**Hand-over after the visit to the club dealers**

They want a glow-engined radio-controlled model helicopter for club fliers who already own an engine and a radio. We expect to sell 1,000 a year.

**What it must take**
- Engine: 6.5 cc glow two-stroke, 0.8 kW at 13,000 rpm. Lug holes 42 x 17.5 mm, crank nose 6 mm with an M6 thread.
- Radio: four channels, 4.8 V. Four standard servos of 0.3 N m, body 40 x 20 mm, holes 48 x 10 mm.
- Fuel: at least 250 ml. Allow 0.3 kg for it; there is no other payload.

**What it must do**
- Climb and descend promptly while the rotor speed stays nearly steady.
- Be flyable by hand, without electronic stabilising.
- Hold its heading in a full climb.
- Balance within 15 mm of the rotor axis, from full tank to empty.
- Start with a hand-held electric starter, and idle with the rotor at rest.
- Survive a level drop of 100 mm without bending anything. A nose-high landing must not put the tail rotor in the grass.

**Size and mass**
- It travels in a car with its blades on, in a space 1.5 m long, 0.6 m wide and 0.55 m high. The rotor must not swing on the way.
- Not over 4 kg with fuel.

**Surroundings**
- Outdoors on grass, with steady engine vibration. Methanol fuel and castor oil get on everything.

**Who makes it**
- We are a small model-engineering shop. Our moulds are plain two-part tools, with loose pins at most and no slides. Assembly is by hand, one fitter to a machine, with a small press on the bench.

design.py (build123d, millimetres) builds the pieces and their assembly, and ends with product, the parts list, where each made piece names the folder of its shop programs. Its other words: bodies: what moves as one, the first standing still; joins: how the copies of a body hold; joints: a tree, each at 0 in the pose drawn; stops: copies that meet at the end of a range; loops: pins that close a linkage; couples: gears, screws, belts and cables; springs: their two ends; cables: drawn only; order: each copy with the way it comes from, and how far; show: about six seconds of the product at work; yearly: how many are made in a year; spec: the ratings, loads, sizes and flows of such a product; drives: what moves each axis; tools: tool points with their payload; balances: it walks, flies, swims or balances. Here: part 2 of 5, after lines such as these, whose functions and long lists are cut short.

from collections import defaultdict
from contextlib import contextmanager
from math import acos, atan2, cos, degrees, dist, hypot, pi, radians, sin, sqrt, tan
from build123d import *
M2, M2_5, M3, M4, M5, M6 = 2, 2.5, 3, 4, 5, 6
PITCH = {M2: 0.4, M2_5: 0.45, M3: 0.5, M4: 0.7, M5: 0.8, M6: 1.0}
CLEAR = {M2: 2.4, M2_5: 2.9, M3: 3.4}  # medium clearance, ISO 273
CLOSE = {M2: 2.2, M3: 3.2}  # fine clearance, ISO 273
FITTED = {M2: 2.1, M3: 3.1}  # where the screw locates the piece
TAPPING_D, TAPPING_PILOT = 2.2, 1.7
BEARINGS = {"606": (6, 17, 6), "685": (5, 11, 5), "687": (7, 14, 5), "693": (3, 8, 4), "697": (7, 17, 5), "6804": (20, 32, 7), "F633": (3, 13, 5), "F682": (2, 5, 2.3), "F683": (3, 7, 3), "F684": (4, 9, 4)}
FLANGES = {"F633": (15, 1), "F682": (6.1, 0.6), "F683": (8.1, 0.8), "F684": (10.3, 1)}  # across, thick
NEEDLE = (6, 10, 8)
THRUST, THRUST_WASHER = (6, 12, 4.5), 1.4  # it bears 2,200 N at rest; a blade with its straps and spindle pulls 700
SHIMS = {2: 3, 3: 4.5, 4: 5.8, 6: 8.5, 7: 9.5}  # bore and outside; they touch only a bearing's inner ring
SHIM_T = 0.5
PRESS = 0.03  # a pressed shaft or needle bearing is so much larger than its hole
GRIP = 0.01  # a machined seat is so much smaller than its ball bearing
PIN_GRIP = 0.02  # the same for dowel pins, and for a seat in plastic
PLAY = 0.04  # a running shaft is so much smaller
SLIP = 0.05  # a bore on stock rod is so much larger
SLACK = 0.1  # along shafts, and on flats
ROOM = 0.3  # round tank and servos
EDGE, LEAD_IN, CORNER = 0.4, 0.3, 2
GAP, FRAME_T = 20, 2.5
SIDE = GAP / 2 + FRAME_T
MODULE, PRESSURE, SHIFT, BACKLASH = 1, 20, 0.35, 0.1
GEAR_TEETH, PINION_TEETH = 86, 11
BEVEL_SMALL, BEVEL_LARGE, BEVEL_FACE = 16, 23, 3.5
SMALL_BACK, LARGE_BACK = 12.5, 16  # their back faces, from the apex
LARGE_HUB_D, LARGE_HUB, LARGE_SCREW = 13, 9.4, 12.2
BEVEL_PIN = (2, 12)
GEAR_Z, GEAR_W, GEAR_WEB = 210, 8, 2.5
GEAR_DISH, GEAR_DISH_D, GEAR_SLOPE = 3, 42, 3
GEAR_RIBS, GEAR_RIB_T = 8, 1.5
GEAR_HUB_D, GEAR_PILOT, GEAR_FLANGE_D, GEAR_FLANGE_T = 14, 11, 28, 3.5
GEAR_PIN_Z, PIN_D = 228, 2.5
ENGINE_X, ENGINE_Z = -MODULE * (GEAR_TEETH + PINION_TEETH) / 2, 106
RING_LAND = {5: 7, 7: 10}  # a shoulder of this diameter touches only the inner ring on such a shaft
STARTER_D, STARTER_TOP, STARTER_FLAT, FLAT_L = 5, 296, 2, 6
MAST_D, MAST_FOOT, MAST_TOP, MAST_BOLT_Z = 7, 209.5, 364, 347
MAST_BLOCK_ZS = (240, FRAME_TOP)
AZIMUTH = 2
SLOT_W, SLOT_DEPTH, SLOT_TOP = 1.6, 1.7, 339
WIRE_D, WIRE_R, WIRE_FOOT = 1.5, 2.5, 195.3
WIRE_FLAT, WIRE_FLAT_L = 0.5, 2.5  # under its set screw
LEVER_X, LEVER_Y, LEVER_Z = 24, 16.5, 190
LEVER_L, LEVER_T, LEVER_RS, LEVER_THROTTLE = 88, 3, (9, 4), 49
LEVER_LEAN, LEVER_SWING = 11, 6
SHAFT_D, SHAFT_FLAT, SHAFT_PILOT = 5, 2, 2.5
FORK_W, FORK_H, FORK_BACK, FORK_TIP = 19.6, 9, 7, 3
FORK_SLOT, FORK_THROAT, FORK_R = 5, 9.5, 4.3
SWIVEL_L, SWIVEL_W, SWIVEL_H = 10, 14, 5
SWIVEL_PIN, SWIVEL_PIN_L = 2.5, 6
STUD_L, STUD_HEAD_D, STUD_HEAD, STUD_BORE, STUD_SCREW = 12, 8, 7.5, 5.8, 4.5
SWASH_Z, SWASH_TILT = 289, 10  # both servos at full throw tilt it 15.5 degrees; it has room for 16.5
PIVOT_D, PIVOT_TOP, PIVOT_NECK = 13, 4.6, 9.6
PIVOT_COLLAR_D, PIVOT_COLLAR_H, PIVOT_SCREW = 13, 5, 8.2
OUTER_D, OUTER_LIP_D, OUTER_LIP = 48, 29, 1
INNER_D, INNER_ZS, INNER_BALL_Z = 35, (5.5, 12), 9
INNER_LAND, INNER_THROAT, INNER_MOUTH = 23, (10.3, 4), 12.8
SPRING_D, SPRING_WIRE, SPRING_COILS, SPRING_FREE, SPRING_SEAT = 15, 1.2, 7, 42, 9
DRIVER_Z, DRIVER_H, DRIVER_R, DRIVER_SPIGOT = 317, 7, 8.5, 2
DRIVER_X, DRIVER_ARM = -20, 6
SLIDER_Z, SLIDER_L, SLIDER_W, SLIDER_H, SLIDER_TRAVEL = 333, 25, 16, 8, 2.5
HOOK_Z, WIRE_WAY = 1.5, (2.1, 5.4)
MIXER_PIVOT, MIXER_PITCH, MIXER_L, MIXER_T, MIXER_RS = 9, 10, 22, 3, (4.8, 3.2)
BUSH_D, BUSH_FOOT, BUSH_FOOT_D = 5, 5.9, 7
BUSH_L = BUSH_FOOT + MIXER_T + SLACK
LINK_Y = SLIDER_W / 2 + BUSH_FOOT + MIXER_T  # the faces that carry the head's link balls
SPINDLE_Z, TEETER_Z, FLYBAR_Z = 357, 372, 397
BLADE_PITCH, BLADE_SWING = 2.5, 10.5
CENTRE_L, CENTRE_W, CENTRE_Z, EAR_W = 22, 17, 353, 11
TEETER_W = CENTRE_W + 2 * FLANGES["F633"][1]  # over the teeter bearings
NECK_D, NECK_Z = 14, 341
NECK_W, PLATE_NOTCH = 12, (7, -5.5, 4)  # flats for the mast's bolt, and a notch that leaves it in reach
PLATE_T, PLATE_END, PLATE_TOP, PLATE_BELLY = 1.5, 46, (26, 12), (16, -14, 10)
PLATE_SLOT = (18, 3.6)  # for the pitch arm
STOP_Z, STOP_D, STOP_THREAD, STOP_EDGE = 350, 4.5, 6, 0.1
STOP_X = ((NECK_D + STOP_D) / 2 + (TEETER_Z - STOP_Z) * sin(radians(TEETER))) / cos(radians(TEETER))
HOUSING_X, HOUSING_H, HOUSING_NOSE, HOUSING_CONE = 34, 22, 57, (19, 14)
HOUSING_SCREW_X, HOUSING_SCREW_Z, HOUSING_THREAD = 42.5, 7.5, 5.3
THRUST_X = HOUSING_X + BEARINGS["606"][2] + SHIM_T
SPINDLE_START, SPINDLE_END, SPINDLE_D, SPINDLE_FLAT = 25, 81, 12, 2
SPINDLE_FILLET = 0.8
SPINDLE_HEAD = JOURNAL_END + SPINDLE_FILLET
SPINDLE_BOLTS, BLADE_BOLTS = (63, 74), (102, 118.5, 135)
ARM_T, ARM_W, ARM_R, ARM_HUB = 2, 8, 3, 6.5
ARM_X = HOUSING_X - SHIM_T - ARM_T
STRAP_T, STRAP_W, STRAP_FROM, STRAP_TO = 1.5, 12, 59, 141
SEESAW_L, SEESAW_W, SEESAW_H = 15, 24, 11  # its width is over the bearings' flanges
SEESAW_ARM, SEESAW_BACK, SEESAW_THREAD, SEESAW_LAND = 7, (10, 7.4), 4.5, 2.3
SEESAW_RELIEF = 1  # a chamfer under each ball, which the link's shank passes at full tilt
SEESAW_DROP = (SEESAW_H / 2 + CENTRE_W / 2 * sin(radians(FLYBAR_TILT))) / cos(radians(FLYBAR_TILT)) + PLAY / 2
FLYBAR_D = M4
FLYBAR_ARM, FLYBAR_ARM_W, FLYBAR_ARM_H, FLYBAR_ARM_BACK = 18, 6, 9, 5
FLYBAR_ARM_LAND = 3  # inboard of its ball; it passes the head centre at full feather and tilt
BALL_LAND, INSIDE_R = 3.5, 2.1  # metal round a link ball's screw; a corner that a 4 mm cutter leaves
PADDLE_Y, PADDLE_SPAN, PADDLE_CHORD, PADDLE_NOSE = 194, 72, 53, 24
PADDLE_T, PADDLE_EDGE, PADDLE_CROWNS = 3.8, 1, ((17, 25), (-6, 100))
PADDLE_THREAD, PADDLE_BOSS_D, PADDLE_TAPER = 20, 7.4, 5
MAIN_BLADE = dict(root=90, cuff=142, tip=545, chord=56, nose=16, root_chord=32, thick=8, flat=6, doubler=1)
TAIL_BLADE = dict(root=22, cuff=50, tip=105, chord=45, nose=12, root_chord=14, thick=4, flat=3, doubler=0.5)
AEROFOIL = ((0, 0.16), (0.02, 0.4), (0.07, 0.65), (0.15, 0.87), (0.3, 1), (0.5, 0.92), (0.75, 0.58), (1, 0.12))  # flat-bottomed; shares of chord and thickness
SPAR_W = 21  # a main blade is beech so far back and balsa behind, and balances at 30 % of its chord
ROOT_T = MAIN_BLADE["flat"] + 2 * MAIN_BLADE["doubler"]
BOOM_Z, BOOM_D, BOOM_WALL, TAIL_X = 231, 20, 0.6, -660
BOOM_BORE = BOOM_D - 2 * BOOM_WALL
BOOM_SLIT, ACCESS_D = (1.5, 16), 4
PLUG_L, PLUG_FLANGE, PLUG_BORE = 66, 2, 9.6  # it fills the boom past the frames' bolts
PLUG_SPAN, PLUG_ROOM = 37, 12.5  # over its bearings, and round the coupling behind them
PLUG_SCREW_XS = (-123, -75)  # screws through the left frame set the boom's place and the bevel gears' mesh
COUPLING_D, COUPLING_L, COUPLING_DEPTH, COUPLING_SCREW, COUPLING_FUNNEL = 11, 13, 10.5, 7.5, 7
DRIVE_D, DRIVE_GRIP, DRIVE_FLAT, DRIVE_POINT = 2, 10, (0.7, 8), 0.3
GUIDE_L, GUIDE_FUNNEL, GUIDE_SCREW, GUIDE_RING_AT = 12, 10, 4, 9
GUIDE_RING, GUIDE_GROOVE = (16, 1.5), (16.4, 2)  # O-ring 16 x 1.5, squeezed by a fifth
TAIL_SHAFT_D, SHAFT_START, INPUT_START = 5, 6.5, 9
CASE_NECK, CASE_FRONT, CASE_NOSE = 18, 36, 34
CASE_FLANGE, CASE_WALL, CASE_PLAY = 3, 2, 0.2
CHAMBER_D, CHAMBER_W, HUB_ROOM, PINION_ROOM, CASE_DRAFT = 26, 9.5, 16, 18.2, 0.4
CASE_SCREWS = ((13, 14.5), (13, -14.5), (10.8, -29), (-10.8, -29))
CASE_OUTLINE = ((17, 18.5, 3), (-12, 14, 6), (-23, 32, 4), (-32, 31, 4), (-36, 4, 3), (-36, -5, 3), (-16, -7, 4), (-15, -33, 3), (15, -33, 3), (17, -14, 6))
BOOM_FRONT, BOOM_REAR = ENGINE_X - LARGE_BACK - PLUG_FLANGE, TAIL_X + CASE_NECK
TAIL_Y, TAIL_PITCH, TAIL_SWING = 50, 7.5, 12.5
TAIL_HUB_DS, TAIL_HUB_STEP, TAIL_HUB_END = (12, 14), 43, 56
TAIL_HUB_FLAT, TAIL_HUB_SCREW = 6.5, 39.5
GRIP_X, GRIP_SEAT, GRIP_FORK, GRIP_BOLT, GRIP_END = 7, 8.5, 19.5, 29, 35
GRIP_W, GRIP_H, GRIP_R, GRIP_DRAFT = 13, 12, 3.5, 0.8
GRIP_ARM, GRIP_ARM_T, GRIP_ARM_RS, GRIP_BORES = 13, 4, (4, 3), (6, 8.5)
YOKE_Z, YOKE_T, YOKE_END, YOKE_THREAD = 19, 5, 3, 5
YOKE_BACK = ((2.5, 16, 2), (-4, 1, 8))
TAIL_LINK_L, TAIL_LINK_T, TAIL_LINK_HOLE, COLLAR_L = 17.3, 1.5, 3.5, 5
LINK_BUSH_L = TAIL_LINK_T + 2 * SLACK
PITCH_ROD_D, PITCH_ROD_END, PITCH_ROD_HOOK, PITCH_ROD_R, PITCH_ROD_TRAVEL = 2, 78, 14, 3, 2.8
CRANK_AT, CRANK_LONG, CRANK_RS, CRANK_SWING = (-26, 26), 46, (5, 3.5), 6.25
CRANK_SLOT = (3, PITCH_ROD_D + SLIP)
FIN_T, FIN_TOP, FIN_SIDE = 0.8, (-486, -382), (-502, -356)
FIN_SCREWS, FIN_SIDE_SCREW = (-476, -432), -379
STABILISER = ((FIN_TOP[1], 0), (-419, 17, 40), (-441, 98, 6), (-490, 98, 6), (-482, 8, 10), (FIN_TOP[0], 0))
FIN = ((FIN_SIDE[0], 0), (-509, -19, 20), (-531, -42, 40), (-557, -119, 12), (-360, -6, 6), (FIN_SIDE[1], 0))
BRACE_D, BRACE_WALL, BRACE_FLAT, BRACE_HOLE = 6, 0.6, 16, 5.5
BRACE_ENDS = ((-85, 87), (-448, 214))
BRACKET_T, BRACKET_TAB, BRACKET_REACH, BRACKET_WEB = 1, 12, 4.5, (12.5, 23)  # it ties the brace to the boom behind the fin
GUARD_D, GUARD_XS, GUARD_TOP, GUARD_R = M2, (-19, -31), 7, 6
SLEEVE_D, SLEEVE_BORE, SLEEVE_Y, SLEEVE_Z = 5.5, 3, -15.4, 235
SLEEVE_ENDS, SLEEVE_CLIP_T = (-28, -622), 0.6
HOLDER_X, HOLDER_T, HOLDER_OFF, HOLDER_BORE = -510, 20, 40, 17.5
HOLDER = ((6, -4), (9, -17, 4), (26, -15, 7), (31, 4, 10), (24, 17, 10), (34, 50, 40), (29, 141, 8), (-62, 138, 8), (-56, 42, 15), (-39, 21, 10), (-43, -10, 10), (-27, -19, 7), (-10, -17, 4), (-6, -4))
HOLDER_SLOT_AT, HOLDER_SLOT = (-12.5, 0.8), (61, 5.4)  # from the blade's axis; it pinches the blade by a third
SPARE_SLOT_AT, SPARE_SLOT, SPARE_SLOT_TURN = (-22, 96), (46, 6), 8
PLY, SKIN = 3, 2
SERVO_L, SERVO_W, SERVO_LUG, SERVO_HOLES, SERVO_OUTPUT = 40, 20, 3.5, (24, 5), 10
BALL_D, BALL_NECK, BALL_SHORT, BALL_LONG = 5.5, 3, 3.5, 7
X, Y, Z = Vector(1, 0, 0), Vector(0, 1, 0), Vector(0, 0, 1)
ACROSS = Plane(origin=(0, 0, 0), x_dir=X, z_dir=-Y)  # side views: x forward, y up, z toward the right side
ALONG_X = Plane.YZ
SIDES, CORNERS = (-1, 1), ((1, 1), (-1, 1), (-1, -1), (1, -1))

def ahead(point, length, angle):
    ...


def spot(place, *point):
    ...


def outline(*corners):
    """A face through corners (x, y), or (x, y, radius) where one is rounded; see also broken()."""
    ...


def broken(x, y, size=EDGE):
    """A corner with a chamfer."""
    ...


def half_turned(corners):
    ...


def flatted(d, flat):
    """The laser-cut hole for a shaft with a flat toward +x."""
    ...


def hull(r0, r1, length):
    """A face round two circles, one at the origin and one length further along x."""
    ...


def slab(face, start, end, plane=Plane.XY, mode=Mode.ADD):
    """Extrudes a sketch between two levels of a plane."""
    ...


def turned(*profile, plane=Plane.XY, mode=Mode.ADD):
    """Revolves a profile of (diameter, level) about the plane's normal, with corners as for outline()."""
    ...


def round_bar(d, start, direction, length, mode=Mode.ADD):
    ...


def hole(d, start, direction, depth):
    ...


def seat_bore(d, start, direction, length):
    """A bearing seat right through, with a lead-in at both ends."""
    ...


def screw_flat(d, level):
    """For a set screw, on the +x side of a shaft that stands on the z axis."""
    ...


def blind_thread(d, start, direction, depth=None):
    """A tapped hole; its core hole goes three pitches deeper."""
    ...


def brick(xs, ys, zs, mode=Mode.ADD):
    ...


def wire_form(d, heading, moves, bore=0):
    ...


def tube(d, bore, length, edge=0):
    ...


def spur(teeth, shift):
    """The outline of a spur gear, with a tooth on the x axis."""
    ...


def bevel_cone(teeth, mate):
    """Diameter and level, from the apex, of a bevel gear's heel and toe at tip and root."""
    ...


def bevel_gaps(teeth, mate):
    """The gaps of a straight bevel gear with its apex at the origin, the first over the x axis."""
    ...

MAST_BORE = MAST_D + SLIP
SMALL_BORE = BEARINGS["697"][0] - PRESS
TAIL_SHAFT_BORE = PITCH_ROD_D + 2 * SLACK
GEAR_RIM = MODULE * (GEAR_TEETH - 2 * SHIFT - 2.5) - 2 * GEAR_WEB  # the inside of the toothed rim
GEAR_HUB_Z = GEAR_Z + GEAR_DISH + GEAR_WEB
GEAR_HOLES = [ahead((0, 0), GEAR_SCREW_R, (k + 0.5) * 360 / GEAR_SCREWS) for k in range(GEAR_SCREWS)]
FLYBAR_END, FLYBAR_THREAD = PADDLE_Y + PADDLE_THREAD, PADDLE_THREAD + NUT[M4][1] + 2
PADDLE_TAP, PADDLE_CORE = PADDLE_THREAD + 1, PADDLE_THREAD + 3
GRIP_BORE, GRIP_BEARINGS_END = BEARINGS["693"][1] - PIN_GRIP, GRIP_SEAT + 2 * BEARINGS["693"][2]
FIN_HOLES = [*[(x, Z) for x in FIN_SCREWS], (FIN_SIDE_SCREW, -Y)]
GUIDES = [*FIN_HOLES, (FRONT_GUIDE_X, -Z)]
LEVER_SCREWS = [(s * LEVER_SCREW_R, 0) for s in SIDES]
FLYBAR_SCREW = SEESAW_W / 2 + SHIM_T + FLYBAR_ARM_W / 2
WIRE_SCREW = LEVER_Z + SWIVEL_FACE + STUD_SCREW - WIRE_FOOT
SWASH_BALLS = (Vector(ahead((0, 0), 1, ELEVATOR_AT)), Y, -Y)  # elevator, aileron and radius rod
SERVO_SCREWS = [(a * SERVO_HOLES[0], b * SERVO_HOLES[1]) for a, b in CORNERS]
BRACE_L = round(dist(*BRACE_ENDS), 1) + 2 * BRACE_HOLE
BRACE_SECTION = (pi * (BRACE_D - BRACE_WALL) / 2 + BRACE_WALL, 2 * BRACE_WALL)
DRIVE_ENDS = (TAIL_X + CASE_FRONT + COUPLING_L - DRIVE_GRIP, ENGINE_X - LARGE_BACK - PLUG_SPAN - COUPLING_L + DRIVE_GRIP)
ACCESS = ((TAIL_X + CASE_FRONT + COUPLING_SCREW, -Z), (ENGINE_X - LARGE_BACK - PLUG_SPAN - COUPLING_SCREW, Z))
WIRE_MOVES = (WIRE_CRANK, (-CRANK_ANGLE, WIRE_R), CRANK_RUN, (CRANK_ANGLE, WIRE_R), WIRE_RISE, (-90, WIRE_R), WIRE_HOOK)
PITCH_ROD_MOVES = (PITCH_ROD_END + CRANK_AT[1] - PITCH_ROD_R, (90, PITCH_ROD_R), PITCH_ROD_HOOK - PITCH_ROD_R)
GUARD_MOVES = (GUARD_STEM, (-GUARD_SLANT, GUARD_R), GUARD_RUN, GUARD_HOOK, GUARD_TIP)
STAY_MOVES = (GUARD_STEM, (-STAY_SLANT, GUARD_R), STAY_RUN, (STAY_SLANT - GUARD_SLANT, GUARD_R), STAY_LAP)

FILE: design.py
def make_main_gear():
    """A dished web, with ribs below it."""
    under, rib = GEAR_W - GEAR_WEB, GEAR_RIB_T / 2
    with BuildPart() as part:
        slab(spur(GEAR_TEETH, -SHIFT), 0, GEAR_W)
        turned((0, 0), (GEAR_RIM, 0), (GEAR_RIM - EDGE, under), (GEAR_DISH_D + 2 * GEAR_WEB, under), (GEAR_DISH_D + 2 * GEAR_WEB - GEAR_SLOPE, GEAR_DISH), (0, GEAR_DISH), mode=Mode.SUBTRACT)
        turned((0, GEAR_W), (GEAR_DISH_D, GEAR_W), (GEAR_DISH_D - GEAR_SLOPE, GEAR_DISH + GEAR_WEB), (0, GEAR_DISH + GEAR_WEB), mode=Mode.SUBTRACT)
        for k in range(GEAR_RIBS):
            section = outline((SLACK - rib, 1), (rib - SLACK, 1), (rib, under), (-rib, under))
            slab(section, GEAR_DISH_D / 2, (GEAR_RIM + GEAR_WEB) / 2, Plane(Rot(0, 0, k * 360 / GEAR_RIBS) * Location(ALONG_X)))
        hole(GEAR_PILOT + SLACK, (0, 0, 0), Z, GEAR_W)
        for at in GEAR_HOLES:
            hole(CLEAR[M3], at, Z, GEAR_W)
    return part.part


def make_gear_hub():
    """Its flange lies on the gear's web; its top meets the inner ring of the lower mast bearing."""
    top, land = MAST_BLOCK_ZS[0] - GEAR_HUB_Z, RING_LAND[MAST_D]
    with BuildPart() as part:
        turned((MAST_BORE, -GEAR_WEB), broken(GEAR_PILOT, -GEAR_WEB), (GEAR_PILOT, 0), (GEAR_FLANGE_D, 0), (GEAR_FLANGE_D, GEAR_FLANGE_T), (GEAR_HUB_D, GEAR_FLANGE_T),
               (GEAR_HUB_D, top - 3), (land, top - 1), (land, top), (MAST_BORE, top))
        for at in GEAR_HOLES:
            hole(M3, at, Z, GEAR_FLANGE_T)
        hole(PIN_D, (-GEAR_HUB_D, 0, GEAR_PIN_Z - GEAR_HUB_Z), X, 2 * GEAR_HUB_D)
    return part.part


def make_small_bevel():
    root, *rest = bevel_cone(BEVEL_SMALL, BEVEL_LARGE)
    with BuildPart() as part:
        turned((SMALL_BORE, SMALL_BACK), (root[0] - 1, SMALL_BACK), root, *rest, (SMALL_BORE, rest[-1][1]))
        add(bevel_gaps(BEVEL_SMALL, BEVEL_LARGE), mode=Mode.SUBTRACT)
    return part.part


def large_bevel_blank():
    (root, *rest), land = bevel_cone(BEVEL_LARGE, BEVEL_SMALL), RING_LAND[TAIL_SHAFT_D]
    with BuildPart() as part:
        turned((TAIL_SHAFT_D, LARGE_BACK), (land - SLACK, LARGE_BACK), (land, LARGE_BACK - 1), (LARGE_HUB_D - EDGE, LARGE_BACK - 1), (LARGE_HUB_D, LARGE_HUB),
               (root[0] - 1, LARGE_HUB), root, *rest, (TAIL_SHAFT_D, rest[-1][1]))
        add(bevel_gaps(BEVEL_LARGE, BEVEL_SMALL), mode=Mode.SUBTRACT)
    return part.part


def make_large_bevel():
    blank = large_bevel_blank()
    with BuildPart() as part:
        add(blank)
        hole(M3, (0, 0, LARGE_SCREW), X, LARGE_HUB_D)
    return part.part


def make_take_off_bevel():
    """It lies in the open, so it is acetal and runs dry on its steel mate; a cross pin drives its shaft."""
    blank = large_bevel_blank()
    with BuildPart() as part:
        add(blank)
        hole(BEVEL_PIN[0] - PIN_GRIP, (-LARGE_HUB_D, 0, LARGE_SCREW), X, 2 * LARGE_HUB_D)
    return part.part


# ---------------------------------------------------------------- Mast, collective and swashplate


def make_mast():
    """From its foot up; the collective wire lies in the slot."""
    with BuildPart() as part:
        add(tube(MAST_D, 0, MAST_TOP - MAST_FOOT, EDGE))
        with BuildSketch(ACROSS.offset(SLOT_DEPTH - MAST_D / 2)):
            SlotOverall(2 * (SLOT_TOP - MAST_FOOT), SLOT_W, rotation=90)
        extrude(amount=-MAST_D, mode=Mode.SUBTRACT)
        hole(PIN_D - PIN_GRIP, (-MAST_D, 0, GEAR_PIN_Z - MAST_FOOT), X, 2 * MAST_D)
        hole(FITTED[M3], (0, -MAST_D, MAST_BOLT_Z - MAST_FOOT), Y, 2 * MAST_D)
        screw_flat(MAST_D, DRIVER_Z + DRIVER_H / 2 - MAST_FOOT)
    return part.part


def make_collective_wire():
    wire = wire_form(WIRE_D, 90, WIRE_MOVES)
    with BuildPart() as part:
        add(wire)
        brick((-WIRE_D, WIRE_D), (WIRE_SCREW - WIRE_FLAT_L / 2, WIRE_SCREW + WIRE_FLAT_L / 2), (WIRE_FLAT, WIRE_D), Mode.SUBTRACT)
    return part.part


def make_swivel_pin():
    """Clamped on the collective wire; its shoulder at z = 0 stands on the swivel's bearings, and its lock nut takes up their play."""
    with BuildPart() as part:
        turned((0, -STUD_L), broken(M3, -STUD_L, LEAD_IN), (M3, 0), (SHIMS[3], 0), (SHIMS[3], SHIM_T), (STUD_HEAD_D, SHIM_T + 1), (STUD_HEAD_D, STUD_HEAD), (0, STUD_HEAD))
        hole(WIRE_D + SLACK, (0, 0, STUD_HEAD), -Z, STUD_BORE)
        blind_thread(M2, (STUD_HEAD_D / 2, 0, STUD_SCREW), -X, STUD_HEAD_D / 2)
    return part.part


def make_swivel():
    """It is caught between the flanges of two ball bearings."""
    with BuildPart() as part:
        Box(SWIVEL_L, SWIVEL_W, SWIVEL_H)
        seat_bore(BEARINGS["F683"][1] - GRIP, (0, 0, -SWIVEL_H / 2), Z, SWIVEL_H)
        hole(SWIVEL_PIN - PIN_GRIP, (0, -SWIVEL_W / 2, 0), Y, SWIVEL_W)
    return part.part


def make_collective_fork():
    """It turns about y; its slotted prongs take the swivel's pins."""
    gap, tip, slot = SWIVEL_W / 2 + SLACK, -LEVER_X - FORK_TIP, SWIVEL_PIN / 2 + PLAY
    half = [(FORK_BACK, FORK_W / 2), (tip, FORK_W / 2), (tip, gap), (FORK_THROAT - LEVER_X, gap, FORK_R)]
    with BuildPart() as part:
        slab(outline(*half, *[(c[0], -c[1], *c[2:]) for c in half[::-1]]), -FORK_H / 2, FORK_H / 2)
        brick((tip, tip + FORK_SLOT), (-FORK_W, FORK_W), (-slot, slot), Mode.SUBTRACT)
        hole(SHAFT_D, (0, -FORK_W / 2, 0), Y, FORK_W)
        hole(M3, (0, 0, 0), X, FORK_BACK)
    return part.part


def make_collective_shaft():
    """Its axis z points to the right side; the lever is screwed to its flange, and a flat takes the fork's set screw."""
    d, flange, inside, end = SHAFT_D - PLAY, 2 * LEVER_RS[0], SIDE + SLACK, LEVER_Y + SHAFT_PILOT
    with BuildPart() as part:
        turned((0, -SIDE - 1), broken(d, -SIDE - 1), (d, inside), (flange, inside), (flange, LEVER_Y), (d, LEVER_Y), broken(d, end, LEAD_IN), (0, end))
        brick((SHAFT_FLAT, d), (-d, d), (-FLAT_L / 2, FLAT_L / 2), Mode.SUBTRACT)
        for at in LEVER_SCREWS:
            hole(M3, (*at, LEVER_Y), -Z, LEVER_Y - inside)
    return part.part


def make_collective_lever():
    """It hangs along -y from its shaft, leaning forward."""
    with BuildPart() as part:
        with BuildSketch():
            add(hull(*LEVER_RS, LEVER_L), rotation=LEVER_LEAN - 90)
        extrude(amount=LEVER_T)
        hole(SHAFT_D, (0, 0), Z, LEVER_T)
        for at in LEVER_SCREWS:
            hole(FITTED[M3], at, Z, LEVER_T)
        for reach in (LEVER_THROTTLE, LEVER_L):
            hole(M2, ahead((0, 0), reach, LEVER_LEAN - 90), Z, LEVER_T)
    return part.part


def make_pivot_ball():
    """The swashplate tilts on it; its collar carries the mast on the upper bearing."""
    foot = MAST_BLOCK_ZS[1] - SWASH_Z
    with BuildPart() as part:
        Sphere(PIVOT_D / 2)
        split(bisect_by=Plane.XY.offset(PIVOT_TOP), keep=Keep.BOTTOM)
        turned((0, foot), broken(PIVOT_COLLAR_D, foot, (PIVOT_COLLAR_D - RING_LAND[MAST_D]) / 2), (PIVOT_COLLAR_D, foot + PIVOT_COLLAR_H), (PIVOT_NECK, foot + PIVOT_COLLAR_H), (PIVOT_NECK, 0), (0, 0))
        hole(MAST_BORE, (0, 0, foot), Z, PIVOT_D - foot)
        hole(M3, (0, 0, -PIVOT_SCREW), X, PIVOT_COLLAR_D)
    return part.part


def make_swash_inner_ring():
    """The spring presses its socket onto the pivot ball."""
    (seat, _, width), (low, top), socket, recess = BEARINGS["6804"], INNER_ZS, PIVOT_D + 2 * PRESS, SPRING_D + 1
    with BuildPart() as part:
        turned((socket, -width / 2), broken(seat, -width / 2, LEAD_IN), (seat, width / 2), (INNER_LAND, width / 2), (INNER_LAND, low), (INNER_D, low), broken(INNER_D, top, 2 * EDGE),
               (recess, top), (recess, SPRING_SEAT), (INNER_MOUTH, SPRING_SEAT), INNER_THROAT, (INNER_THROAT[0], 0), (socket, 0))
        Sphere(socket / 2, mode=Mode.SUBTRACT)
        for out in (-X, -Y):
            blind_thread(M2, out * (INNER_D / 2) + Z * INNER_BALL_Z, -out)
    return part.part


def make_swash_outer_ring():
    seat, top = BEARINGS["6804"][1] - GRIP, BEARINGS["6804"][2] / 2
    with BuildPart() as part:
        turned((OUTER_LIP_D, -top - OUTER_LIP), broken(OUTER_D, -top - OUTER_LIP, OUTER_LIP), broken(OUTER_D, top, 2 * LEAD_IN), broken(seat, top, LEAD_IN), (seat, -top), (OUTER_LIP_D, -top))
        for out in SWASH_BALLS:
            hole(M2, out * (OUTER_D / 2), -out, (OUTER_D - OUTER_LIP_D) / 2)
    return part.part


def make_swash_spring():
    return tube(SPRING_D, SPRING_D - 2 * SPRING_WIRE, DRIVER_Z - SWASH_Z - SPRING_SEAT)


def make_swash_driver():
    """A collar that seats the spring; its arm drags the inner ring round by a link."""
    r, face, end = DRIVER_R, -INNER_D / 2, DRIVER_X - BALL_LAND
    with BuildPart() as part:
        slab(outline((r, r, r - 1), (-r, r, r - 1), (-r, face + DRIVER_ARM, INSIDE_R), (end, face + DRIVER_ARM, 1), (end, face, 1), (0, face, DRIVER_ARM), (r, -DRIVER_ARM, r - 1)), 0, DRIVER_H)
        round_bar(SPRING_D - 2 * (SPRING_WIRE + ROOM), (0, 0, 0), -Z, DRIVER_SPIGOT)
        hole(MAST_BORE, (0, 0, DRIVER_H), -Z, DRIVER_H + DRIVER_SPIGOT)
        hole(M3, (0, 0, DRIVER_H / 2), X, r)
        hole(M2, (DRIVER_X, face, DRIVER_H / 2), Y, DRIVER_ARM)
    return part.part


def make_slider():
    """The collective wire is soldered into it, and keys it to the mast."""
    with BuildPart() as part:
        with BuildSketch():
            RectangleRounded(SLIDER_L, SLIDER_W, 1)
            Circle(MAST_BORE / 2, mode=Mode.SUBTRACT)
            SlotCenterPoint((0, WIRE_WAY[1] / 2), (0, WIRE_WAY[1] - WIRE_WAY[0] / 2), WIRE_WAY[0], mode=Mode.SUBTRACT)
        extrude(amount=SLIDER_H / 2, both=True)
        hole(WIRE_D + SLACK, (0, MAST_D / 2, HOOK_Z), Y, SLIDER_W)
        for s in SIDES:
            blind_thread(M3, (s * MIXER_PIVOT, s * SLIDER_W / 2, 0), -s * Y)
    return part.part


def make_pivot_bush():
    with BuildPart() as part:
        turned((FITTED[M3], 0), (BUSH_FOOT_D, 0), (BUSH_FOOT_D, BUSH_FOOT - SLACK), (BUSH_D - PLAY, BUSH_FOOT - SLACK), broken(BUSH_D - PLAY, BUSH_L, LEAD_IN), (FITTED[M3], BUSH_L))
    return part.part


def make_mixing_lever():
    with BuildPart() as part:
        slab(hull(*MIXER_RS, MIXER_L), 0, MIXER_T)
        hole(BUSH_D, (0, 0, 0), Z, MIXER_T)
        for x in (MIXER_PITCH, MIXER_L):
            hole(M2, (x, 0, 0), Z, MIXER_T)
    return part.part


# ---------------------------------------------------------------- Rotor head


def make_head_centre():
    """Its origin lies on the teeter axis. The hub's spacers stop on its neck, the seesaw on the floor between its ears."""
    neck, foot, flybar = NECK_Z - TEETER_Z, CENTRE_Z - TEETER_Z, FLYBAR_Z - TEETER_Z
    floor, seat, ear = flybar - SEESAW_DROP, BEARINGS["F683"][1] - GRIP, BEARINGS["F683"][2] - FLANGES["F683"][1]
    with BuildPart() as part:
        with BuildSketch(Plane.XY.offset(neck)):
            Circle(NECK_D / 2)
            Rectangle(NECK_D + 1, NECK_W, mode=Mode.INTERSECT)
        extrude(amount=foot - neck)
        brick((-CENTRE_L / 2, CENTRE_L / 2), (-CENTRE_W / 2, CENTRE_W / 2), (foot, floor))
        for start in (-CENTRE_L / 2, CENTRE_L / 2 - ear):
            brick((start, start + ear), (-EAR_W / 2, EAR_W / 2), (floor, flybar + EAR_W / 2))
        hole(seat, (-CENTRE_L / 2, 0, flybar), X, CENTRE_L)
        seat_bore(BEARINGS["F633"][1] - GRIP, (0, -CENTRE_W / 2, 0), Y, CENTRE_W)
        hole(MAST_BORE, (0, 0, neck), Z, MAST_TOP - NECK_Z + 0.5)
        hole(MAST_BORE - 0.2, (0, 0, neck), Z, TEETER_Z - NECK_Z)  # the reamer's pilot hole runs on into the teeter bore
        hole(FITTED[M3], (0, -NECK_W / 2, MAST_BOLT_Z - TEETER_Z), Y, NECK_W)
    return part.part


def make_teeter_tube():
    return tube(SHIMS[3], FITTED[M3], TEETER_W - 2 * BEARINGS["F633"][2])


def make_hub_plate():
    """Its origin lies on the spindles' axis."""
    end, (belly, *under), (half, *arch) = HOUSING_H / 2, PLATE_BELLY, PLATE_NOTCH
    notch = ((-half, under[0], PLATE_T), (-half, *arch), (half, *arch), (half, under[0], PLATE_T))
    with BuildPart() as part:
        with BuildSketch():
            add(outline((PLATE_END, -end, PLATE_T), (PLATE_END, end, PLATE_T), (0, *PLATE_TOP), (-PLATE_END, end, PLATE_T), (-PLATE_END, -end, PLATE_T), (-belly, *under), *notch, (belly, *under)))
            with Locations((0, TEETER_Z - SPINDLE_Z), *[(s * STOP_X, STOP_Z - SPINDLE_Z) for s in SIDES], *[(a * HOUSING_SCREW_X, b * HOUSING_SCREW_Z) for a, b in CORNERS]):
                Circle(CLOSE[M3] / 2, mode=Mode.SUBTRACT)
            with Locations(*[(s * (ARM_X + ARM_T / 2 - EDGE), 0) for s in SIDES]):
                SlotOverall(*PLATE_SLOT, rotation=90, mode=Mode.SUBTRACT)
        extrude(amount=PLATE_T)
    return part.part


def make_hub_spacer():
    with BuildPart() as part:
        add(tube(STOP_D, M3 - PITCH[M3], GAP, STOP_EDGE))
        hole(M3, (0, 0, 0), Z, STOP_THREAD)
        hole(M3, (0, 0, GAP), -Z, STOP_THREAD)
    return part.part


def housing_round():
    """The spindle housing as the lathe sees it. Its z runs out along the blade from the mast. The ball bearing stays clear of its shoulder, so the thrust bearing takes the blade's pull."""
    seat, step, needle, corners = BEARINGS["606"][1] - GRIP, HOUSING_X + BEARINGS["606"][2] + 2 * SLACK, NEEDLE[1] - PRESS, hypot(HOUSING_H, GAP) + 2 * SLACK
    pocket, floor = THRUST[1] + SLACK, THRUST_X + THRUST[2]
    with BuildPart() as part:
        turned(broken(seat, HOUSING_X, LEAD_IN), (corners, HOUSING_X), (corners, PLATE_END), (HOUSING_CONE[0], PLATE_END), (HOUSING_CONE[1], HOUSING_NOSE),
               (needle, HOUSING_NOSE), (needle, floor), (pocket, floor), (pocket, step), (seat, step))
    return part.part


def make_spindle_housing():
    blank = housing_round()
    with BuildPart() as part:
        add(blank)
        brick((-HOUSING_H / 2, HOUSING_H / 2), (-GAP / 2, GAP / 2), (0, HOUSING_NOSE), Mode.INTERSECT)
        for a, b in CORNERS:
            blind_thread(M3, (a * HOUSING_SCREW_Z, b * GAP / 2, HOUSING_SCREW_X), -b * Y, HOUSING_THREAD)
    return part.part


def make_spindle():
    """Its z runs out along the blade, its x up. The pitch arm sits on the flat of its M5 end."""
    shoulder, journal = ARM_X + ARM_T, NEEDLE[0]
    with BuildPart() as part:
        turned((0, SPINDLE_START), broken(M5, SPINDLE_START, 0.5), (M5, shoulder), (journal, shoulder), (journal, SPINDLE_HEAD, SPINDLE_FILLET), (SPINDLE_D, SPINDLE_HEAD), broken(SPINDLE_D, SPINDLE_END), (0, SPINDLE_END))
        brick((SPINDLE_FLAT, M5), (-M5, M5), (SPINDLE_START, shoulder), Mode.SUBTRACT)
        for s in SIDES:
            brick(sorted((s * ROOT_T / 2, s * SPINDLE_D)), (-SPINDLE_D, SPINDLE_D), (STRAP_FROM - ROOM, SPINDLE_END), Mode.SUBTRACT)
        for z in SPINDLE_BOLTS:
            hole(FITTED[M3], (-SPINDLE_D, 0, z), X, 2 * SPINDLE_D)
    return part.part


def pitch_arm_root():
    """The flat of the pitch arm round the spindle; x is up, and the arm leaves along +y."""
    with BuildSketch() as sketch:
        Circle(ARM_HUB)
        Rectangle(ARM_W, LINK_Y - ARM_T - ARM_R, align=(Align.CENTER, Align.MIN))
        add(flatted(M5, SPINDLE_FLAT), mode=Mode.SUBTRACT)
    return sketch.sketch


def make_pitch_arm():
    """In the spindle's axes."""
    start, ball = LINK_Y - ARM_T - ARM_R, MIXER_PITCH - MIXER_PIVOT
    bend = outline((start, ARM_X + ARM_T), (LINK_Y, ARM_X + ARM_T, ARM_R + ARM_T), (LINK_Y, ball), (LINK_Y - ARM_T, ball), (LINK_Y - ARM_T, ARM_X, ARM_R), (start, ARM_X))
    with BuildPart() as part:
        slab(pitch_arm_root(), ARM_X, ARM_X + ARM_T)
        slab(bend, -ARM_W / 2, ARM_W / 2, ALONG_X)
        round_bar(ARM_W, (0, LINK_Y, ball), -Y, ARM_T)
        hole(M2, (0, LINK_Y, ball), -Y, ARM_T)
    return part.part


def make_blade_strap():
    with BuildPart() as part:
        with BuildSketch():
            with Locations(((STRAP_FROM + STRAP_TO) / 2, 0)):
                RectangleRounded(STRAP_TO - STRAP_FROM, STRAP_W, STRAP_T)
            with Locations(*[(x, 0) for x in SPINDLE_BOLTS + BLADE_BOLTS]):
                Circle(CLOSE[M3] / 2, mode=Mode.SUBTRACT)
        extrude(amount=STRAP_T)
    return part.part


def blade_root(root, cuff, chord, nose, root_chord, **_):
    front = nose * min(1, 2 * root_chord / chord - 0.2)
    return outline((root, -front), (cuff, -nose), (cuff, chord - nose), (root, root_chord - front))


def blade(sizes, bolts):
    """A wooden blade along x with its trailing edge toward +y; its root is left flat for the doublers."""
    chord, nose, thick, under = sizes["chord"], sizes["nose"], sizes["thick"], -sizes["flat"] / 2
    back = [(u * chord - nose, under + v * thick) for u, v in AEROFOIL]
    with BuildPart() as part:
        with BuildSketch(ALONG_X.offset(sizes["cuff"])):
            with BuildLine():
                Spline(*back)
                Polyline(back[-1], (chord - nose, under), (-nose, under), back[0])
            make_face()
        extrude(amount=sizes["tip"] - sizes["cuff"], dir=X)
        slab(blade_root(**sizes), under, -under)
        for x in bolts:
            hole(CLOSE[M3], (x, 0, under), Z, thick)
    return part.part


def doubler(sizes, bolts):
    with BuildPart() as part:
        slab(blade_root(**sizes), 0, sizes["doubler"])
        for x in bolts:
            hole(CLOSE[M3], (x, 0, 0), Z, sizes["doubler"])
    return part.part


def behind_spar(mode):
    """The main blade without what lies behind its spar."""
    whole, (cuff, tip, chord, nose, thick) = blade(MAIN_BLADE, BLADE_BOLTS), (MAIN_BLADE[key] for key in ("cuff", "tip", "chord", "nose", "thick"))
    with BuildPart() as part:
        add(whole)
        slab(outline((cuff, SPAR_W - nose, CORNER), (tip + 1, SPAR_W - nose), (tip + 1, chord), (cuff, chord)), -thick, thick, mode=mode)
    return part.part


def make_main_blade():
    """The beech root and spar."""
    return behind_spar(Mode.SUBTRACT)


def make_trailing_strip():
    """Balsa trailing-edge stock, glued behind the spar and sanded flush."""
    return behind_spar(Mode.INTERSECT)


def make_main_doubler():
    return doubler(MAIN_BLADE, BLADE_BOLTS)

def make_seesaw():
    """It tilts about x, and the flybar turns in it about y; each arm works one mixing lever."""
    ball = MIXER_L - MIXER_PIVOT
    end, face = ball + SEESAW_LAND, SEESAW_W / 2 - FLANGES["F684"][1]
    half = [(-SEESAW_L / 2, -face), (end - SEESAW_ARM, -face, INSIDE_R), (end - SEESAW_ARM, -LINK_Y), (end, -LINK_Y, 1), (end, -SEESAW_BACK[0], CORNER), (SEESAW_L / 2, -SEESAW_BACK[1], INSIDE_R)]
    with BuildPart() as part:
        slab(outline(*half, *half_turned(half)), -SEESAW_H / 2, SEESAW_H / 2)
        seat_bore(BEARINGS["F684"][1] - GRIP, (0, -face, 0), Y, 2 * face)
        hole(M3, (-SEESAW_L / 2, 0, 0), X, SEESAW_L)
        for s in SIDES:
            blind_thread(M2, (-s * ball, s * LINK_Y, 0), -s * Y, SEESAW_THREAD)
            relief = outline((s * (LINK_Y - SEESAW_RELIEF), -SEESAW_H / 2), (s * LINK_Y, -SEESAW_H / 2), (s * LINK_Y, SEESAW_RELIEF - SEESAW_H / 2))
            slab(relief, -end, end, Plane.YZ, Mode.SUBTRACT)
    return part.part


def make_flybar():
    """Two flats clock its arms."""
    with BuildPart() as part:
        add(tube(FLYBAR_D, 0, 2 * FLYBAR_END, 0.5))
        for s in SIDES:
            screw_flat(FLYBAR_D, FLYBAR_END + s * FLYBAR_SCREW)
    return part.part


def make_flybar_arm():
    """The two arms locate the flybar and balance each other; one takes the rod from the swashplate."""
    near, inner, outer = -SEESAW_W / 2 - SHIM_T, FLYBAR_ARM_LAND - FLYBAR_ARM, -BALL_LAND - FLYBAR_ARM
    far = near - FLYBAR_ARM_W
    with BuildPart() as part:
        slab(outline((FLYBAR_ARM_BACK, near, 1), (inner, near, INSIDE_R), (inner, -BALL_LONG), (outer, -BALL_LONG), (outer, far, 2 * BALL_LAND), (FLYBAR_ARM_BACK, far, 1)), -FLYBAR_ARM_H / 2, FLYBAR_ARM_H / 2)
        hole(FLYBAR_D + SLIP, (0, near, 0), -Y, FLYBAR_ARM_W)
        hole(M3, (0, (near + far) / 2, 0), Z, FLYBAR_ARM_H)
        blind_thread(M2, (-FLYBAR_ARM, -BALL_LONG, 0), -Y)
    return part.part


def paddle_blank():
    """As moulded. Its span runs along y from its root, and its nose points to +x."""
    half = [(PADDLE_NOSE, PADDLE_EDGE / 2), *[(x, PADDLE_T / 2, r) for x, r in PADDLE_CROWNS], (PADDLE_NOSE - PADDLE_CHORD, PADDLE_EDGE / 2)]
    boss = PADDLE_CORE - 1
    with BuildPart() as part:
        slab(outline(*half, *[(c[0], -c[1], *c[2:]) for c in half[::-1]]), -PADDLE_SPAN, 0, ACROSS)
        turned((0, 0), (PADDLE_BOSS_D, 0), (PADDLE_BOSS_D, boss), (PADDLE_T / 2, boss + PADDLE_TAPER), (0, boss + PADDLE_TAPER), plane=Plane.ZX)
        hole(FLYBAR_D - PITCH[FLYBAR_D], (0, 0, 0), Y, PADDLE_CORE)
    return part.part


def make_paddle():
    blank = paddle_blank()
    with BuildPart() as part:
        add(blank)
        hole(FLYBAR_D, (0, 0, 0), Y, PADDLE_TAP)
    return part.part


# ---------------------------------------------------------------- Boom and tail


def make_boom():
    """Along x from its rear end, which is slit for the hose clip."""
    with BuildPart() as part:
        round_bar(BOOM_D, (0, 0, 0), X, BOOM_FRONT - BOOM_REAR)
        hole(BOOM_BORE, (0, 0, 0), X, BOOM_FRONT - BOOM_REAR)
        with BuildSketch():
            SlotOverall(2 * BOOM_SLIT[1], BOOM_SLIT[0])
        extrude(amount=-BOOM_D, mode=Mode.SUBTRACT)
        for x, out in ACCESS:  # for the key of the drive wire's set screws
            hole(ACCESS_D, (x - BOOM_REAR, 0, 0), out, BOOM_D)
        for x, out in (*GUIDES, *[(x, -Z) for x in FIN_SCREWS]):
            hole(CLEAR[M2], (x - BOOM_REAR, 0, 0), out, BOOM_D)
        for x in PLUG_SCREW_XS:
            hole(FITTED[M3], (x - BOOM_REAR, 0, 0), Y, BOOM_D)
    return part.part


def make_boom_brace():
    """A tube along x with both ends pressed flat against z = 0."""
    (wide, thick), round_from = BRACE_SECTION, BRACE_FLAT + 1.2 * BRACE_D
    a, r, corner, crown = (wide - thick) / 2, BRACE_D / 2, BRACE_D / 2 * sin(radians(45)), PLAY / 2
    flat = ((a, 0), (wide / 2, thick / 2), (a, thick), (0, thick + crown), (-a, thick), (-wide / 2, thick / 2), (-a, 0), (0, -crown))
    ring = ((corner, r - corner), (r, r), (corner, r + corner), (0, 2 * r), (-corner, r + corner), (-r, r), (-corner, r - corner), (0, 0))
    section = lambda points, x: Wire([Edge.make_three_point_arc(*[(x, *points[(k + n) % 8]) for n in range(3)]) for k in (0, 2, 4, 6)])
    stations = ((flat, 0), (flat, BRACE_FLAT), (ring, round_from), (ring, BRACE_L - round_from), (flat, BRACE_L - BRACE_FLAT), (flat, BRACE_L))
    with BuildPart() as part:
        add(Solid.make_loft([section(*station) for station in stations], ruled=True))
        hole(BRACE_D - 2 * BRACE_WALL, (round_from, 0, r), X, BRACE_L - 2 * round_from)
        for x in (BRACE_HOLE, BRACE_L - BRACE_HOLE):
            hole(CLEAR[M3], (x, 0, -thick), Z, BRACE_D)
    return part.part


def make_brace_bracket():
    """Its web lies between fin and brace, and its two tabs are screwed under the boom."""
    r, t, (top, foot) = BOOM_D / 2, BRACKET_T, BRACKET_WEB
    rear, front = FIN_SCREWS[0] - BRACKET_TAB / 2, FIN_SCREWS[1] + BRACKET_TAB / 2
    tab = outline((-r, -top), (-r, -r, 2 * t), (BRACKET_REACH, -r), (BRACKET_REACH, -r - t), (t - r, -r - t, t), (t - r, -top))
    with BuildPart() as part:
        slab(outline((rear, -top), (rear, -foot, CORNER), (front, -foot, CORNER), (front, -top)), r - t, r, ACROSS)
        for x in FIN_SCREWS:
            slab(tab, x - BRACKET_TAB / 2, x + BRACKET_TAB / 2, ALONG_X)
            hole(CLEAR[M2], (x, 0, -r), -Z, t)
        hole(CLEAR[M3], (BRACE_ENDS[1][0], -r, BRACE_ENDS[1][1] - BOOM_Z), Y, t)
    return part.part


def make_fin():
    """One sheet rolled over the boom: a fin on the right side, and a stabiliser that reaches out to the left."""
    r, steps, ribs = BOOM_D / 2, 6, []
    for k in range(steps + 1):
        rear, front = (a + (b - a) * k / steps for a, b in zip(FIN_SIDE, FIN_TOP))
        ribs.append(Rot(180 - 90 * k / steps, 0, 0) * outline((rear, r), (front, r), (front, r + FIN_T), (rear, r + FIN_T)))
    with BuildPart() as part:
        loft(ribs)
        slab(outline(*STABILISER), r, r + FIN_T)
        slab(outline(*FIN), r, r + FIN_T, ACROSS)
        for x, out in FIN_HOLES:
            hole(CLEAR[M2], (x, 0, 0), out, BOOM_D)
        hole(CLEAR[M3], (BRACE_ENDS[1][0], 0, BRACE_ENDS[1][1] - BOOM_Z), -Y, BOOM_D)
    return part.part


def make_tail_guard():
    return wire_form(GUARD_D, -90, GUARD_MOVES)


def make_guard_stay():
    return wire_form(GUARD_D, -90, STAY_MOVES)


def make_control_sleeve():
    return tube(SLEEVE_D, SLEEVE_BORE, SLEEVE_ENDS[0] - SLEEVE_ENDS[1])


def make_take_off_plug():
    """In the boom's front end, where it bears the squeeze of the frames; it carries the two bearings of the take-off shaft. Its z runs aft, its x up."""
    seat, depth, fit, flange = BEARINGS["685"][1] - GRIP, BEARINGS["685"][2], BOOM_BORE - PLAY, BOOM_D - 2 * SLACK
    with BuildPart() as part:
        turned(broken(seat, 0, LEAD_IN), (flange, 0), (flange, PLUG_FLANGE), (fit, PLUG_FLANGE), broken(fit, PLUG_L, 2 * LEAD_IN), (PLUG_ROOM, PLUG_L), (PLUG_ROOM, PLUG_SPAN), broken(seat, PLUG_SPAN, LEAD_IN),
               (seat, PLUG_SPAN - depth), (PLUG_BORE, PLUG_SPAN - depth), (PLUG_BORE, depth), (seat, depth))
        hole(ACCESS_D, (0, 0, PLUG_SPAN + COUPLING_SCREW), X, BOOM_D)
        for x in PLUG_SCREW_XS:
            hole(M3, (0, 0, ENGINE_X - LARGE_BACK - x), Y, BOOM_D)
    return part.part


def funnel(d, level, sign):
    """A 90 degree lead-in for the drive wire, in a face that looks along sign z."""
    turned((0, level), (d, level), (0, level - sign * d / 2), mode=Mode.SUBTRACT)


def coupling_shaft(d, start, shoulder):
    """A stub shaft whose head takes the drive wire under a set screw; z runs from the bevel gears' apex."""
    end, land = shoulder + COUPLING_L, d + 2
    with BuildPart() as part:
        turned((0, start), broken(d, start), (d, shoulder), (land, shoulder), (land, shoulder + SHIM_T), (COUPLING_D, shoulder + SHIM_T + 1), broken(COUPLING_D, end), (0, end))
        funnel(COUPLING_FUNNEL, end, 1)
        hole(DRIVE_D + SLACK, (0, 0, end), -Z, COUPLING_DEPTH)
        blind_thread(M3, (COUPLING_D / 2, 0, shoulder + COUPLING_SCREW), -X, COUPLING_D / 2)
    return part.part


def make_take_off_shaft():
    shaft = coupling_shaft(TAIL_SHAFT_D, SHAFT_START, LARGE_BACK + PLUG_SPAN)
    with BuildPart() as part:
        add(shaft)
        hole(BEVEL_PIN[0] - PIN_GRIP, (-TAIL_SHAFT_D, 0, LARGE_SCREW), X, 2 * TAIL_SHAFT_D)
    return part.part


def make_tail_input_shaft():
    return coupling_shaft(BEARINGS["687"][0], INPUT_START, CASE_FRONT)


def make_drive_wire():
    """With a lead-in and a flat for the set screw at each end."""
    length, (flat, reach) = DRIVE_ENDS[1] - DRIVE_ENDS[0], DRIVE_FLAT
    with BuildPart() as part:
        add(tube(DRIVE_D, 0, length, DRIVE_POINT))
        brick((-DRIVE_D, -flat), (-DRIVE_D, DRIVE_D), (0, reach), Mode.SUBTRACT)
        brick((flat, DRIVE_D), (-DRIVE_D, DRIVE_D), (length - reach, length), Mode.SUBTRACT)
    return part.part


def guide_round():
    with BuildPart() as part:
        add(tube(BOOM_BORE - ROOM, DRIVE_D + ROOM, GUIDE_L, EDGE))
        funnel(GUIDE_FUNNEL, 0, -1)
        funnel(GUIDE_FUNNEL, GUIDE_L, 1)
    return part.part


def make_wire_guide():
    """It is pushed in on a gauge rod, and an O-ring keeps it there until a screw through the boom goes into its cross hole."""
    blank, (floor, width) = guide_round(), GUIDE_GROOVE
    with BuildPart() as part:
        add(blank)
        turned(*[(d, GUIDE_RING_AT + s * width / 2) for d, s in ((floor, -1), (BOOM_D, -1), (BOOM_D, 1), (floor, 1))], mode=Mode.SUBTRACT)
        hole(TAPPING_PILOT, (-BOOM_D / 2, 0, GUIDE_SCREW), X, BOOM_D)
    return part.part


def tail_case_room():
    """The gear chamber and the bearing seats about both shafts; the large faces are coned for draft."""
    (_, small, width), (_, large, _), first = BEARINGS["685"], BEARINGS["687"], SMALL_BACK + SHIM_T
    with BuildPart() as part:
        turned((0, -CHAMBER_W - 2 * CASE_DRAFT), (CHAMBER_D, -CHAMBER_W), (CHAMBER_D, CHAMBER_W), (HUB_ROOM, CHAMBER_W + CASE_DRAFT), (HUB_ROOM - CASE_DRAFT, LARGE_BACK - CASE_DRAFT / 2),
               (small, LARGE_BACK), (small, LARGE_BACK + width), (small - 2, LARGE_BACK + width), (small - 2, CASE_NOSE - width), (small, CASE_NOSE - width), (small, CASE_NOSE), (0, CASE_NOSE), plane=ACROSS)
        turned((0, 0), (PINION_ROOM, 0), (PINION_ROOM, first - CASE_DRAFT / 2),
               (large, first), (large, first + width), (large - 2, first + width), (large - 2, CASE_FRONT - width), (large, CASE_FRONT - width), (large, CASE_FRONT), (0, CASE_FRONT), plane=ALONG_X)
        round_bar(TAIL_SHAFT_BORE, (0, 0, 0), Y, CASE_NECK)
    return part.part


def tail_case_body():
    """Both halves as one, without the room inside; the origin lies at the gears' apex, and the neck goes into the boom."""
    (_, small, _), (_, large, _), neck, walls = BEARINGS["685"], BEARINGS["687"], BOOM_BORE - CASE_PLAY, 2 * CASE_WALL
    drum, face, hub, nose = CHAMBER_D + walls, CHAMBER_W + CASE_WALL, HUB_ROOM + walls, small + walls + 1
    with BuildPart() as part:
        turned((0, -face - 2 * CASE_DRAFT), (drum, -face, CASE_WALL), (drum, face, CASE_WALL), (hub + CASE_DRAFT, face + CASE_DRAFT), (hub, LARGE_BACK + CASE_WALL), (nose, LARGE_BACK + walls),
               (nose - CASE_DRAFT, CASE_NOSE - CASE_DRAFT / 2), (small, CASE_NOSE), (0, CASE_NOSE), plane=ACROSS)
        turned((0, 0), (PINION_ROOM + walls, 0), (PINION_ROOM + walls, SMALL_BACK + CASE_WALL), (BOOM_D, CASE_NECK - SLACK), (neck, CASE_NECK), (neck, CASE_FRONT - 2 * EDGE),
               (neck - 4 * EDGE, CASE_FRONT - SLACK), (large, CASE_FRONT), (0, CASE_FRONT), plane=ALONG_X)
        slab(outline(*CASE_OUTLINE), -CASE_FLANGE, CASE_FLANGE)
        for at in (*CASE_SCREWS, *[(x, 0) for x in GUARD_XS]):
            hole(CLEAR[M2], (*at, -CASE_FLANGE), Z, 2 * CASE_FLANGE)
        hole(CLEAR[M3], (*CRANK_AT, -CASE_FLANGE), Z, 2 * CASE_FLANGE)
    return part.part


def make_upper_tail_case():
    body, room = tail_case_body(), tail_case_room()
    with BuildPart() as part:
        add(body)
        add(room, mode=Mode.SUBTRACT)
        split(bisect_by=Plane.XY)
    return part.part


def make_lower_tail_case():
    upper = make_upper_tail_case()
    with BuildPart() as part:
        add(upper)
        mirror(about=Plane.XY, mode=Mode.REPLACE)
    return part.part


def make_tail_shaft():
    """Hollow, for the pitch rod; the set screws of gear and hub stand in sunk flats."""
    with BuildPart() as part:
        add(tube(TAIL_SHAFT_D, TAIL_SHAFT_BORE, TAIL_HUB_END - SHAFT_START, LEAD_IN))
        for level in (LARGE_SCREW, TAIL_HUB_SCREW):
            screw_flat(TAIL_SHAFT_D, level - SHAFT_START)
    return part.part


def make_tail_hub():
    """Its z runs out along the tail shaft from the gears' apex, its x along the blades."""
    (neck, d), land = TAIL_HUB_DS, RING_LAND[TAIL_SHAFT_D]
    with BuildPart() as part:
        turned((TAIL_SHAFT_D, CASE_NOSE), (land, CASE_NOSE), (land, CASE_NOSE + 1), (neck, CASE_NOSE + 2), (neck, TAIL_HUB_STEP), (d, TAIL_HUB_STEP + 1), broken(d, TAIL_HUB_END, 2 * LEAD_IN), (TAIL_SHAFT_D, TAIL_HUB_END))
        for s in SIDES:
            brick(sorted((s * TAIL_HUB_FLAT, s * d)), (-d, d), (TAIL_HUB_STEP, TAIL_HUB_END), Mode.SUBTRACT)
        hole(M3, (-d, 0, TAIL_Y), X, 2 * d)
        hole(M3, (0, 0, TAIL_HUB_SCREW), X, d)
    return part.part


def make_grip_spacer():
    return tube(SHIMS[3], FITTED[M3], GRIP_SEAT - TAIL_HUB_FLAT)


def tail_grip_blank():
    """As moulded, with draft in the seat that is then milled for two bearings. Its x runs out along the blade, and the pitch arm trails."""
    gap, (lip, mouth) = TAIL_BLADE["flat"] / 2 + TAIL_BLADE["doubler"], GRIP_BORES
    wide = gap + (GRIP_END - GRIP_FORK) * tan(radians(GRIP_DRAFT))
    with BuildPart() as part:
        with BuildSketch(ALONG_X.offset(GRIP_X)):
            RectangleRounded(GRIP_W, GRIP_H, GRIP_R)
        extrude(amount=GRIP_END - GRIP_X, taper=GRIP_DRAFT)
        with BuildSketch(ALONG_X.offset(GRIP_X)):
            add(hull(*GRIP_ARM_RS, GRIP_ARM))
        extrude(amount=GRIP_ARM_T, taper=GRIP_DRAFT)
        turned((0, GRIP_X), (lip, GRIP_X), (lip, GRIP_SEAT), (GRIP_BORE - ROOM, GRIP_SEAT), (GRIP_BORE, GRIP_BEARINGS_END), (mouth, GRIP_END), (0, GRIP_END), plane=ALONG_X, mode=Mode.SUBTRACT)
        slab(outline((GRIP_FORK, -gap), (GRIP_END, -wide), (GRIP_END, wide), (GRIP_FORK, gap)), -GRIP_W, GRIP_W, ACROSS, Mode.SUBTRACT)
    return part.part


def make_tail_grip():
    blank = tail_grip_blank()
    with BuildPart() as part:
        add(blank)
        hole(GRIP_BORE, (GRIP_SEAT, 0, 0), X, GRIP_BEARINGS_END - GRIP_SEAT)
        hole(CLOSE[M3], (GRIP_BOLT, 0, -GRIP_H), Z, 2 * GRIP_H)
        hole(M2, (GRIP_X, GRIP_ARM, 0), X, GRIP_ARM_T)
    return part.part


def make_tail_blade():
    return blade(TAIL_BLADE, (GRIP_BOLT,))


def make_tail_doubler():
    return doubler(TAIL_BLADE, (GRIP_BOLT,))


def make_tail_yoke():
    """It is caught between the flanges of two ball bearings, which two collars hold on the pitch rod."""
    face = GRIP_X + GRIP_ARM_T
    half = [(face, GRIP_ARM - YOKE_END), (face, GRIP_ARM + YOKE_END), *YOKE_BACK]
    with BuildPart() as part:
        slab(outline(*half, *half_turned(half)), -YOKE_T / 2, YOKE_T / 2)
        seat_bore(BEARINGS["F682"][1] - GRIP, (0, 0, -YOKE_T / 2), Z, YOKE_T)
        for s in SIDES:
            blind_thread(M2, (s * face, s * GRIP_ARM, 0), -s * X, YOKE_THREAD)
    return part.part


def make_tail_link():
    with BuildPart() as part:
        slab(hull(YOKE_END, YOKE_END, TAIL_LINK_L), 0, TAIL_LINK_T)
        for x in (0, TAIL_LINK_L):
            hole(TAIL_LINK_HOLE, (x, 0, 0), Z, TAIL_LINK_T)
    return part.part


def make_link_bush():
    return tube(TAIL_LINK_HOLE - PRESS, FITTED[M2], LINK_BUSH_L)


def make_pitch_rod():
    return wire_form(PITCH_ROD_D, 0, PITCH_ROD_MOVES)


def make_tail_bellcrank():
    """The pitch rod's hook stands in the slot of its short arm; the control wire pulls its long one."""
    short, hub = -CRANK_AT[0], CRANK_RS[0]
    with BuildPart() as part:
        with BuildSketch() as sketch:
            add(hull(*CRANK_RS, short))
            add(hull(*CRANK_RS, CRANK_LONG), rotation=-90)
            fillet(sketch.vertices().sort_by_distance((hub, -hub, 0))[0], MIXER_T)
            with Locations((short - SLACK, 0)):
                SlotOverall(*CRANK_SLOT, mode=Mode.SUBTRACT)
        extrude(amount=MIXER_T)
        hole(BUSH_D, (0, 0, 0), Z, MIXER_T)
        hole(FITTED[M2], (0, -CRANK_LONG, 0), Z, MIXER_T)
    return part.part


def make_blade_holder():
    """Foam, for transport; the boom lies along z through the origin, and x points to the left side."""
    blade_at = Pos((HOLDER_X - HOLDER_T / 2) * tan(radians(AZIMUTH)), SPINDLE_Z - BOOM_Z) * Rot(0, 0, BLADE_PITCH)
    sleeve = Vector(SLEEVE_Y, SLEEVE_Z - BOOM_Z)
    with BuildPart() as part:
        with BuildSketch():
            add(outline(*HOLDER))
            Circle(HOLDER_BORE / 2, mode=Mode.SUBTRACT)
            SlotCenterPoint(sleeve * 0.75, sleeve, SLEEVE_D + 2 * ROOM, mode=Mode.SUBTRACT)
            with Locations(blade_at * Pos(*HOLDER_SLOT_AT)):
                SlotOverall(*HOLDER_SLOT, mode=Mode.SUBTRACT)
            with Locations(SPARE_SLOT_AT):
                SlotOverall(*SPARE_SLOT, rotation=SPARE_SLOT_TURN, mode=Mode.SUBTRACT)
        extrude(amount=HOLDER_T)
    return part.part


# ---------------------------------------------------------------- Bulkhead, tray and tank


def servo_window(place, thick=PLY):
    """The opening and the four screw holes for a standard servo."""
    slab(outline(*[(a * (SERVO_L / 2 + ROOM), b * (SERVO_W / 2 + ROOM)) for a, b in CORNERS]), 0, thick, Plane(place), Mode.SUBTRACT)
    for at in SERVO_SCREWS:
        hole(CLOSE[M2], spot(place, *at), Z, thick)
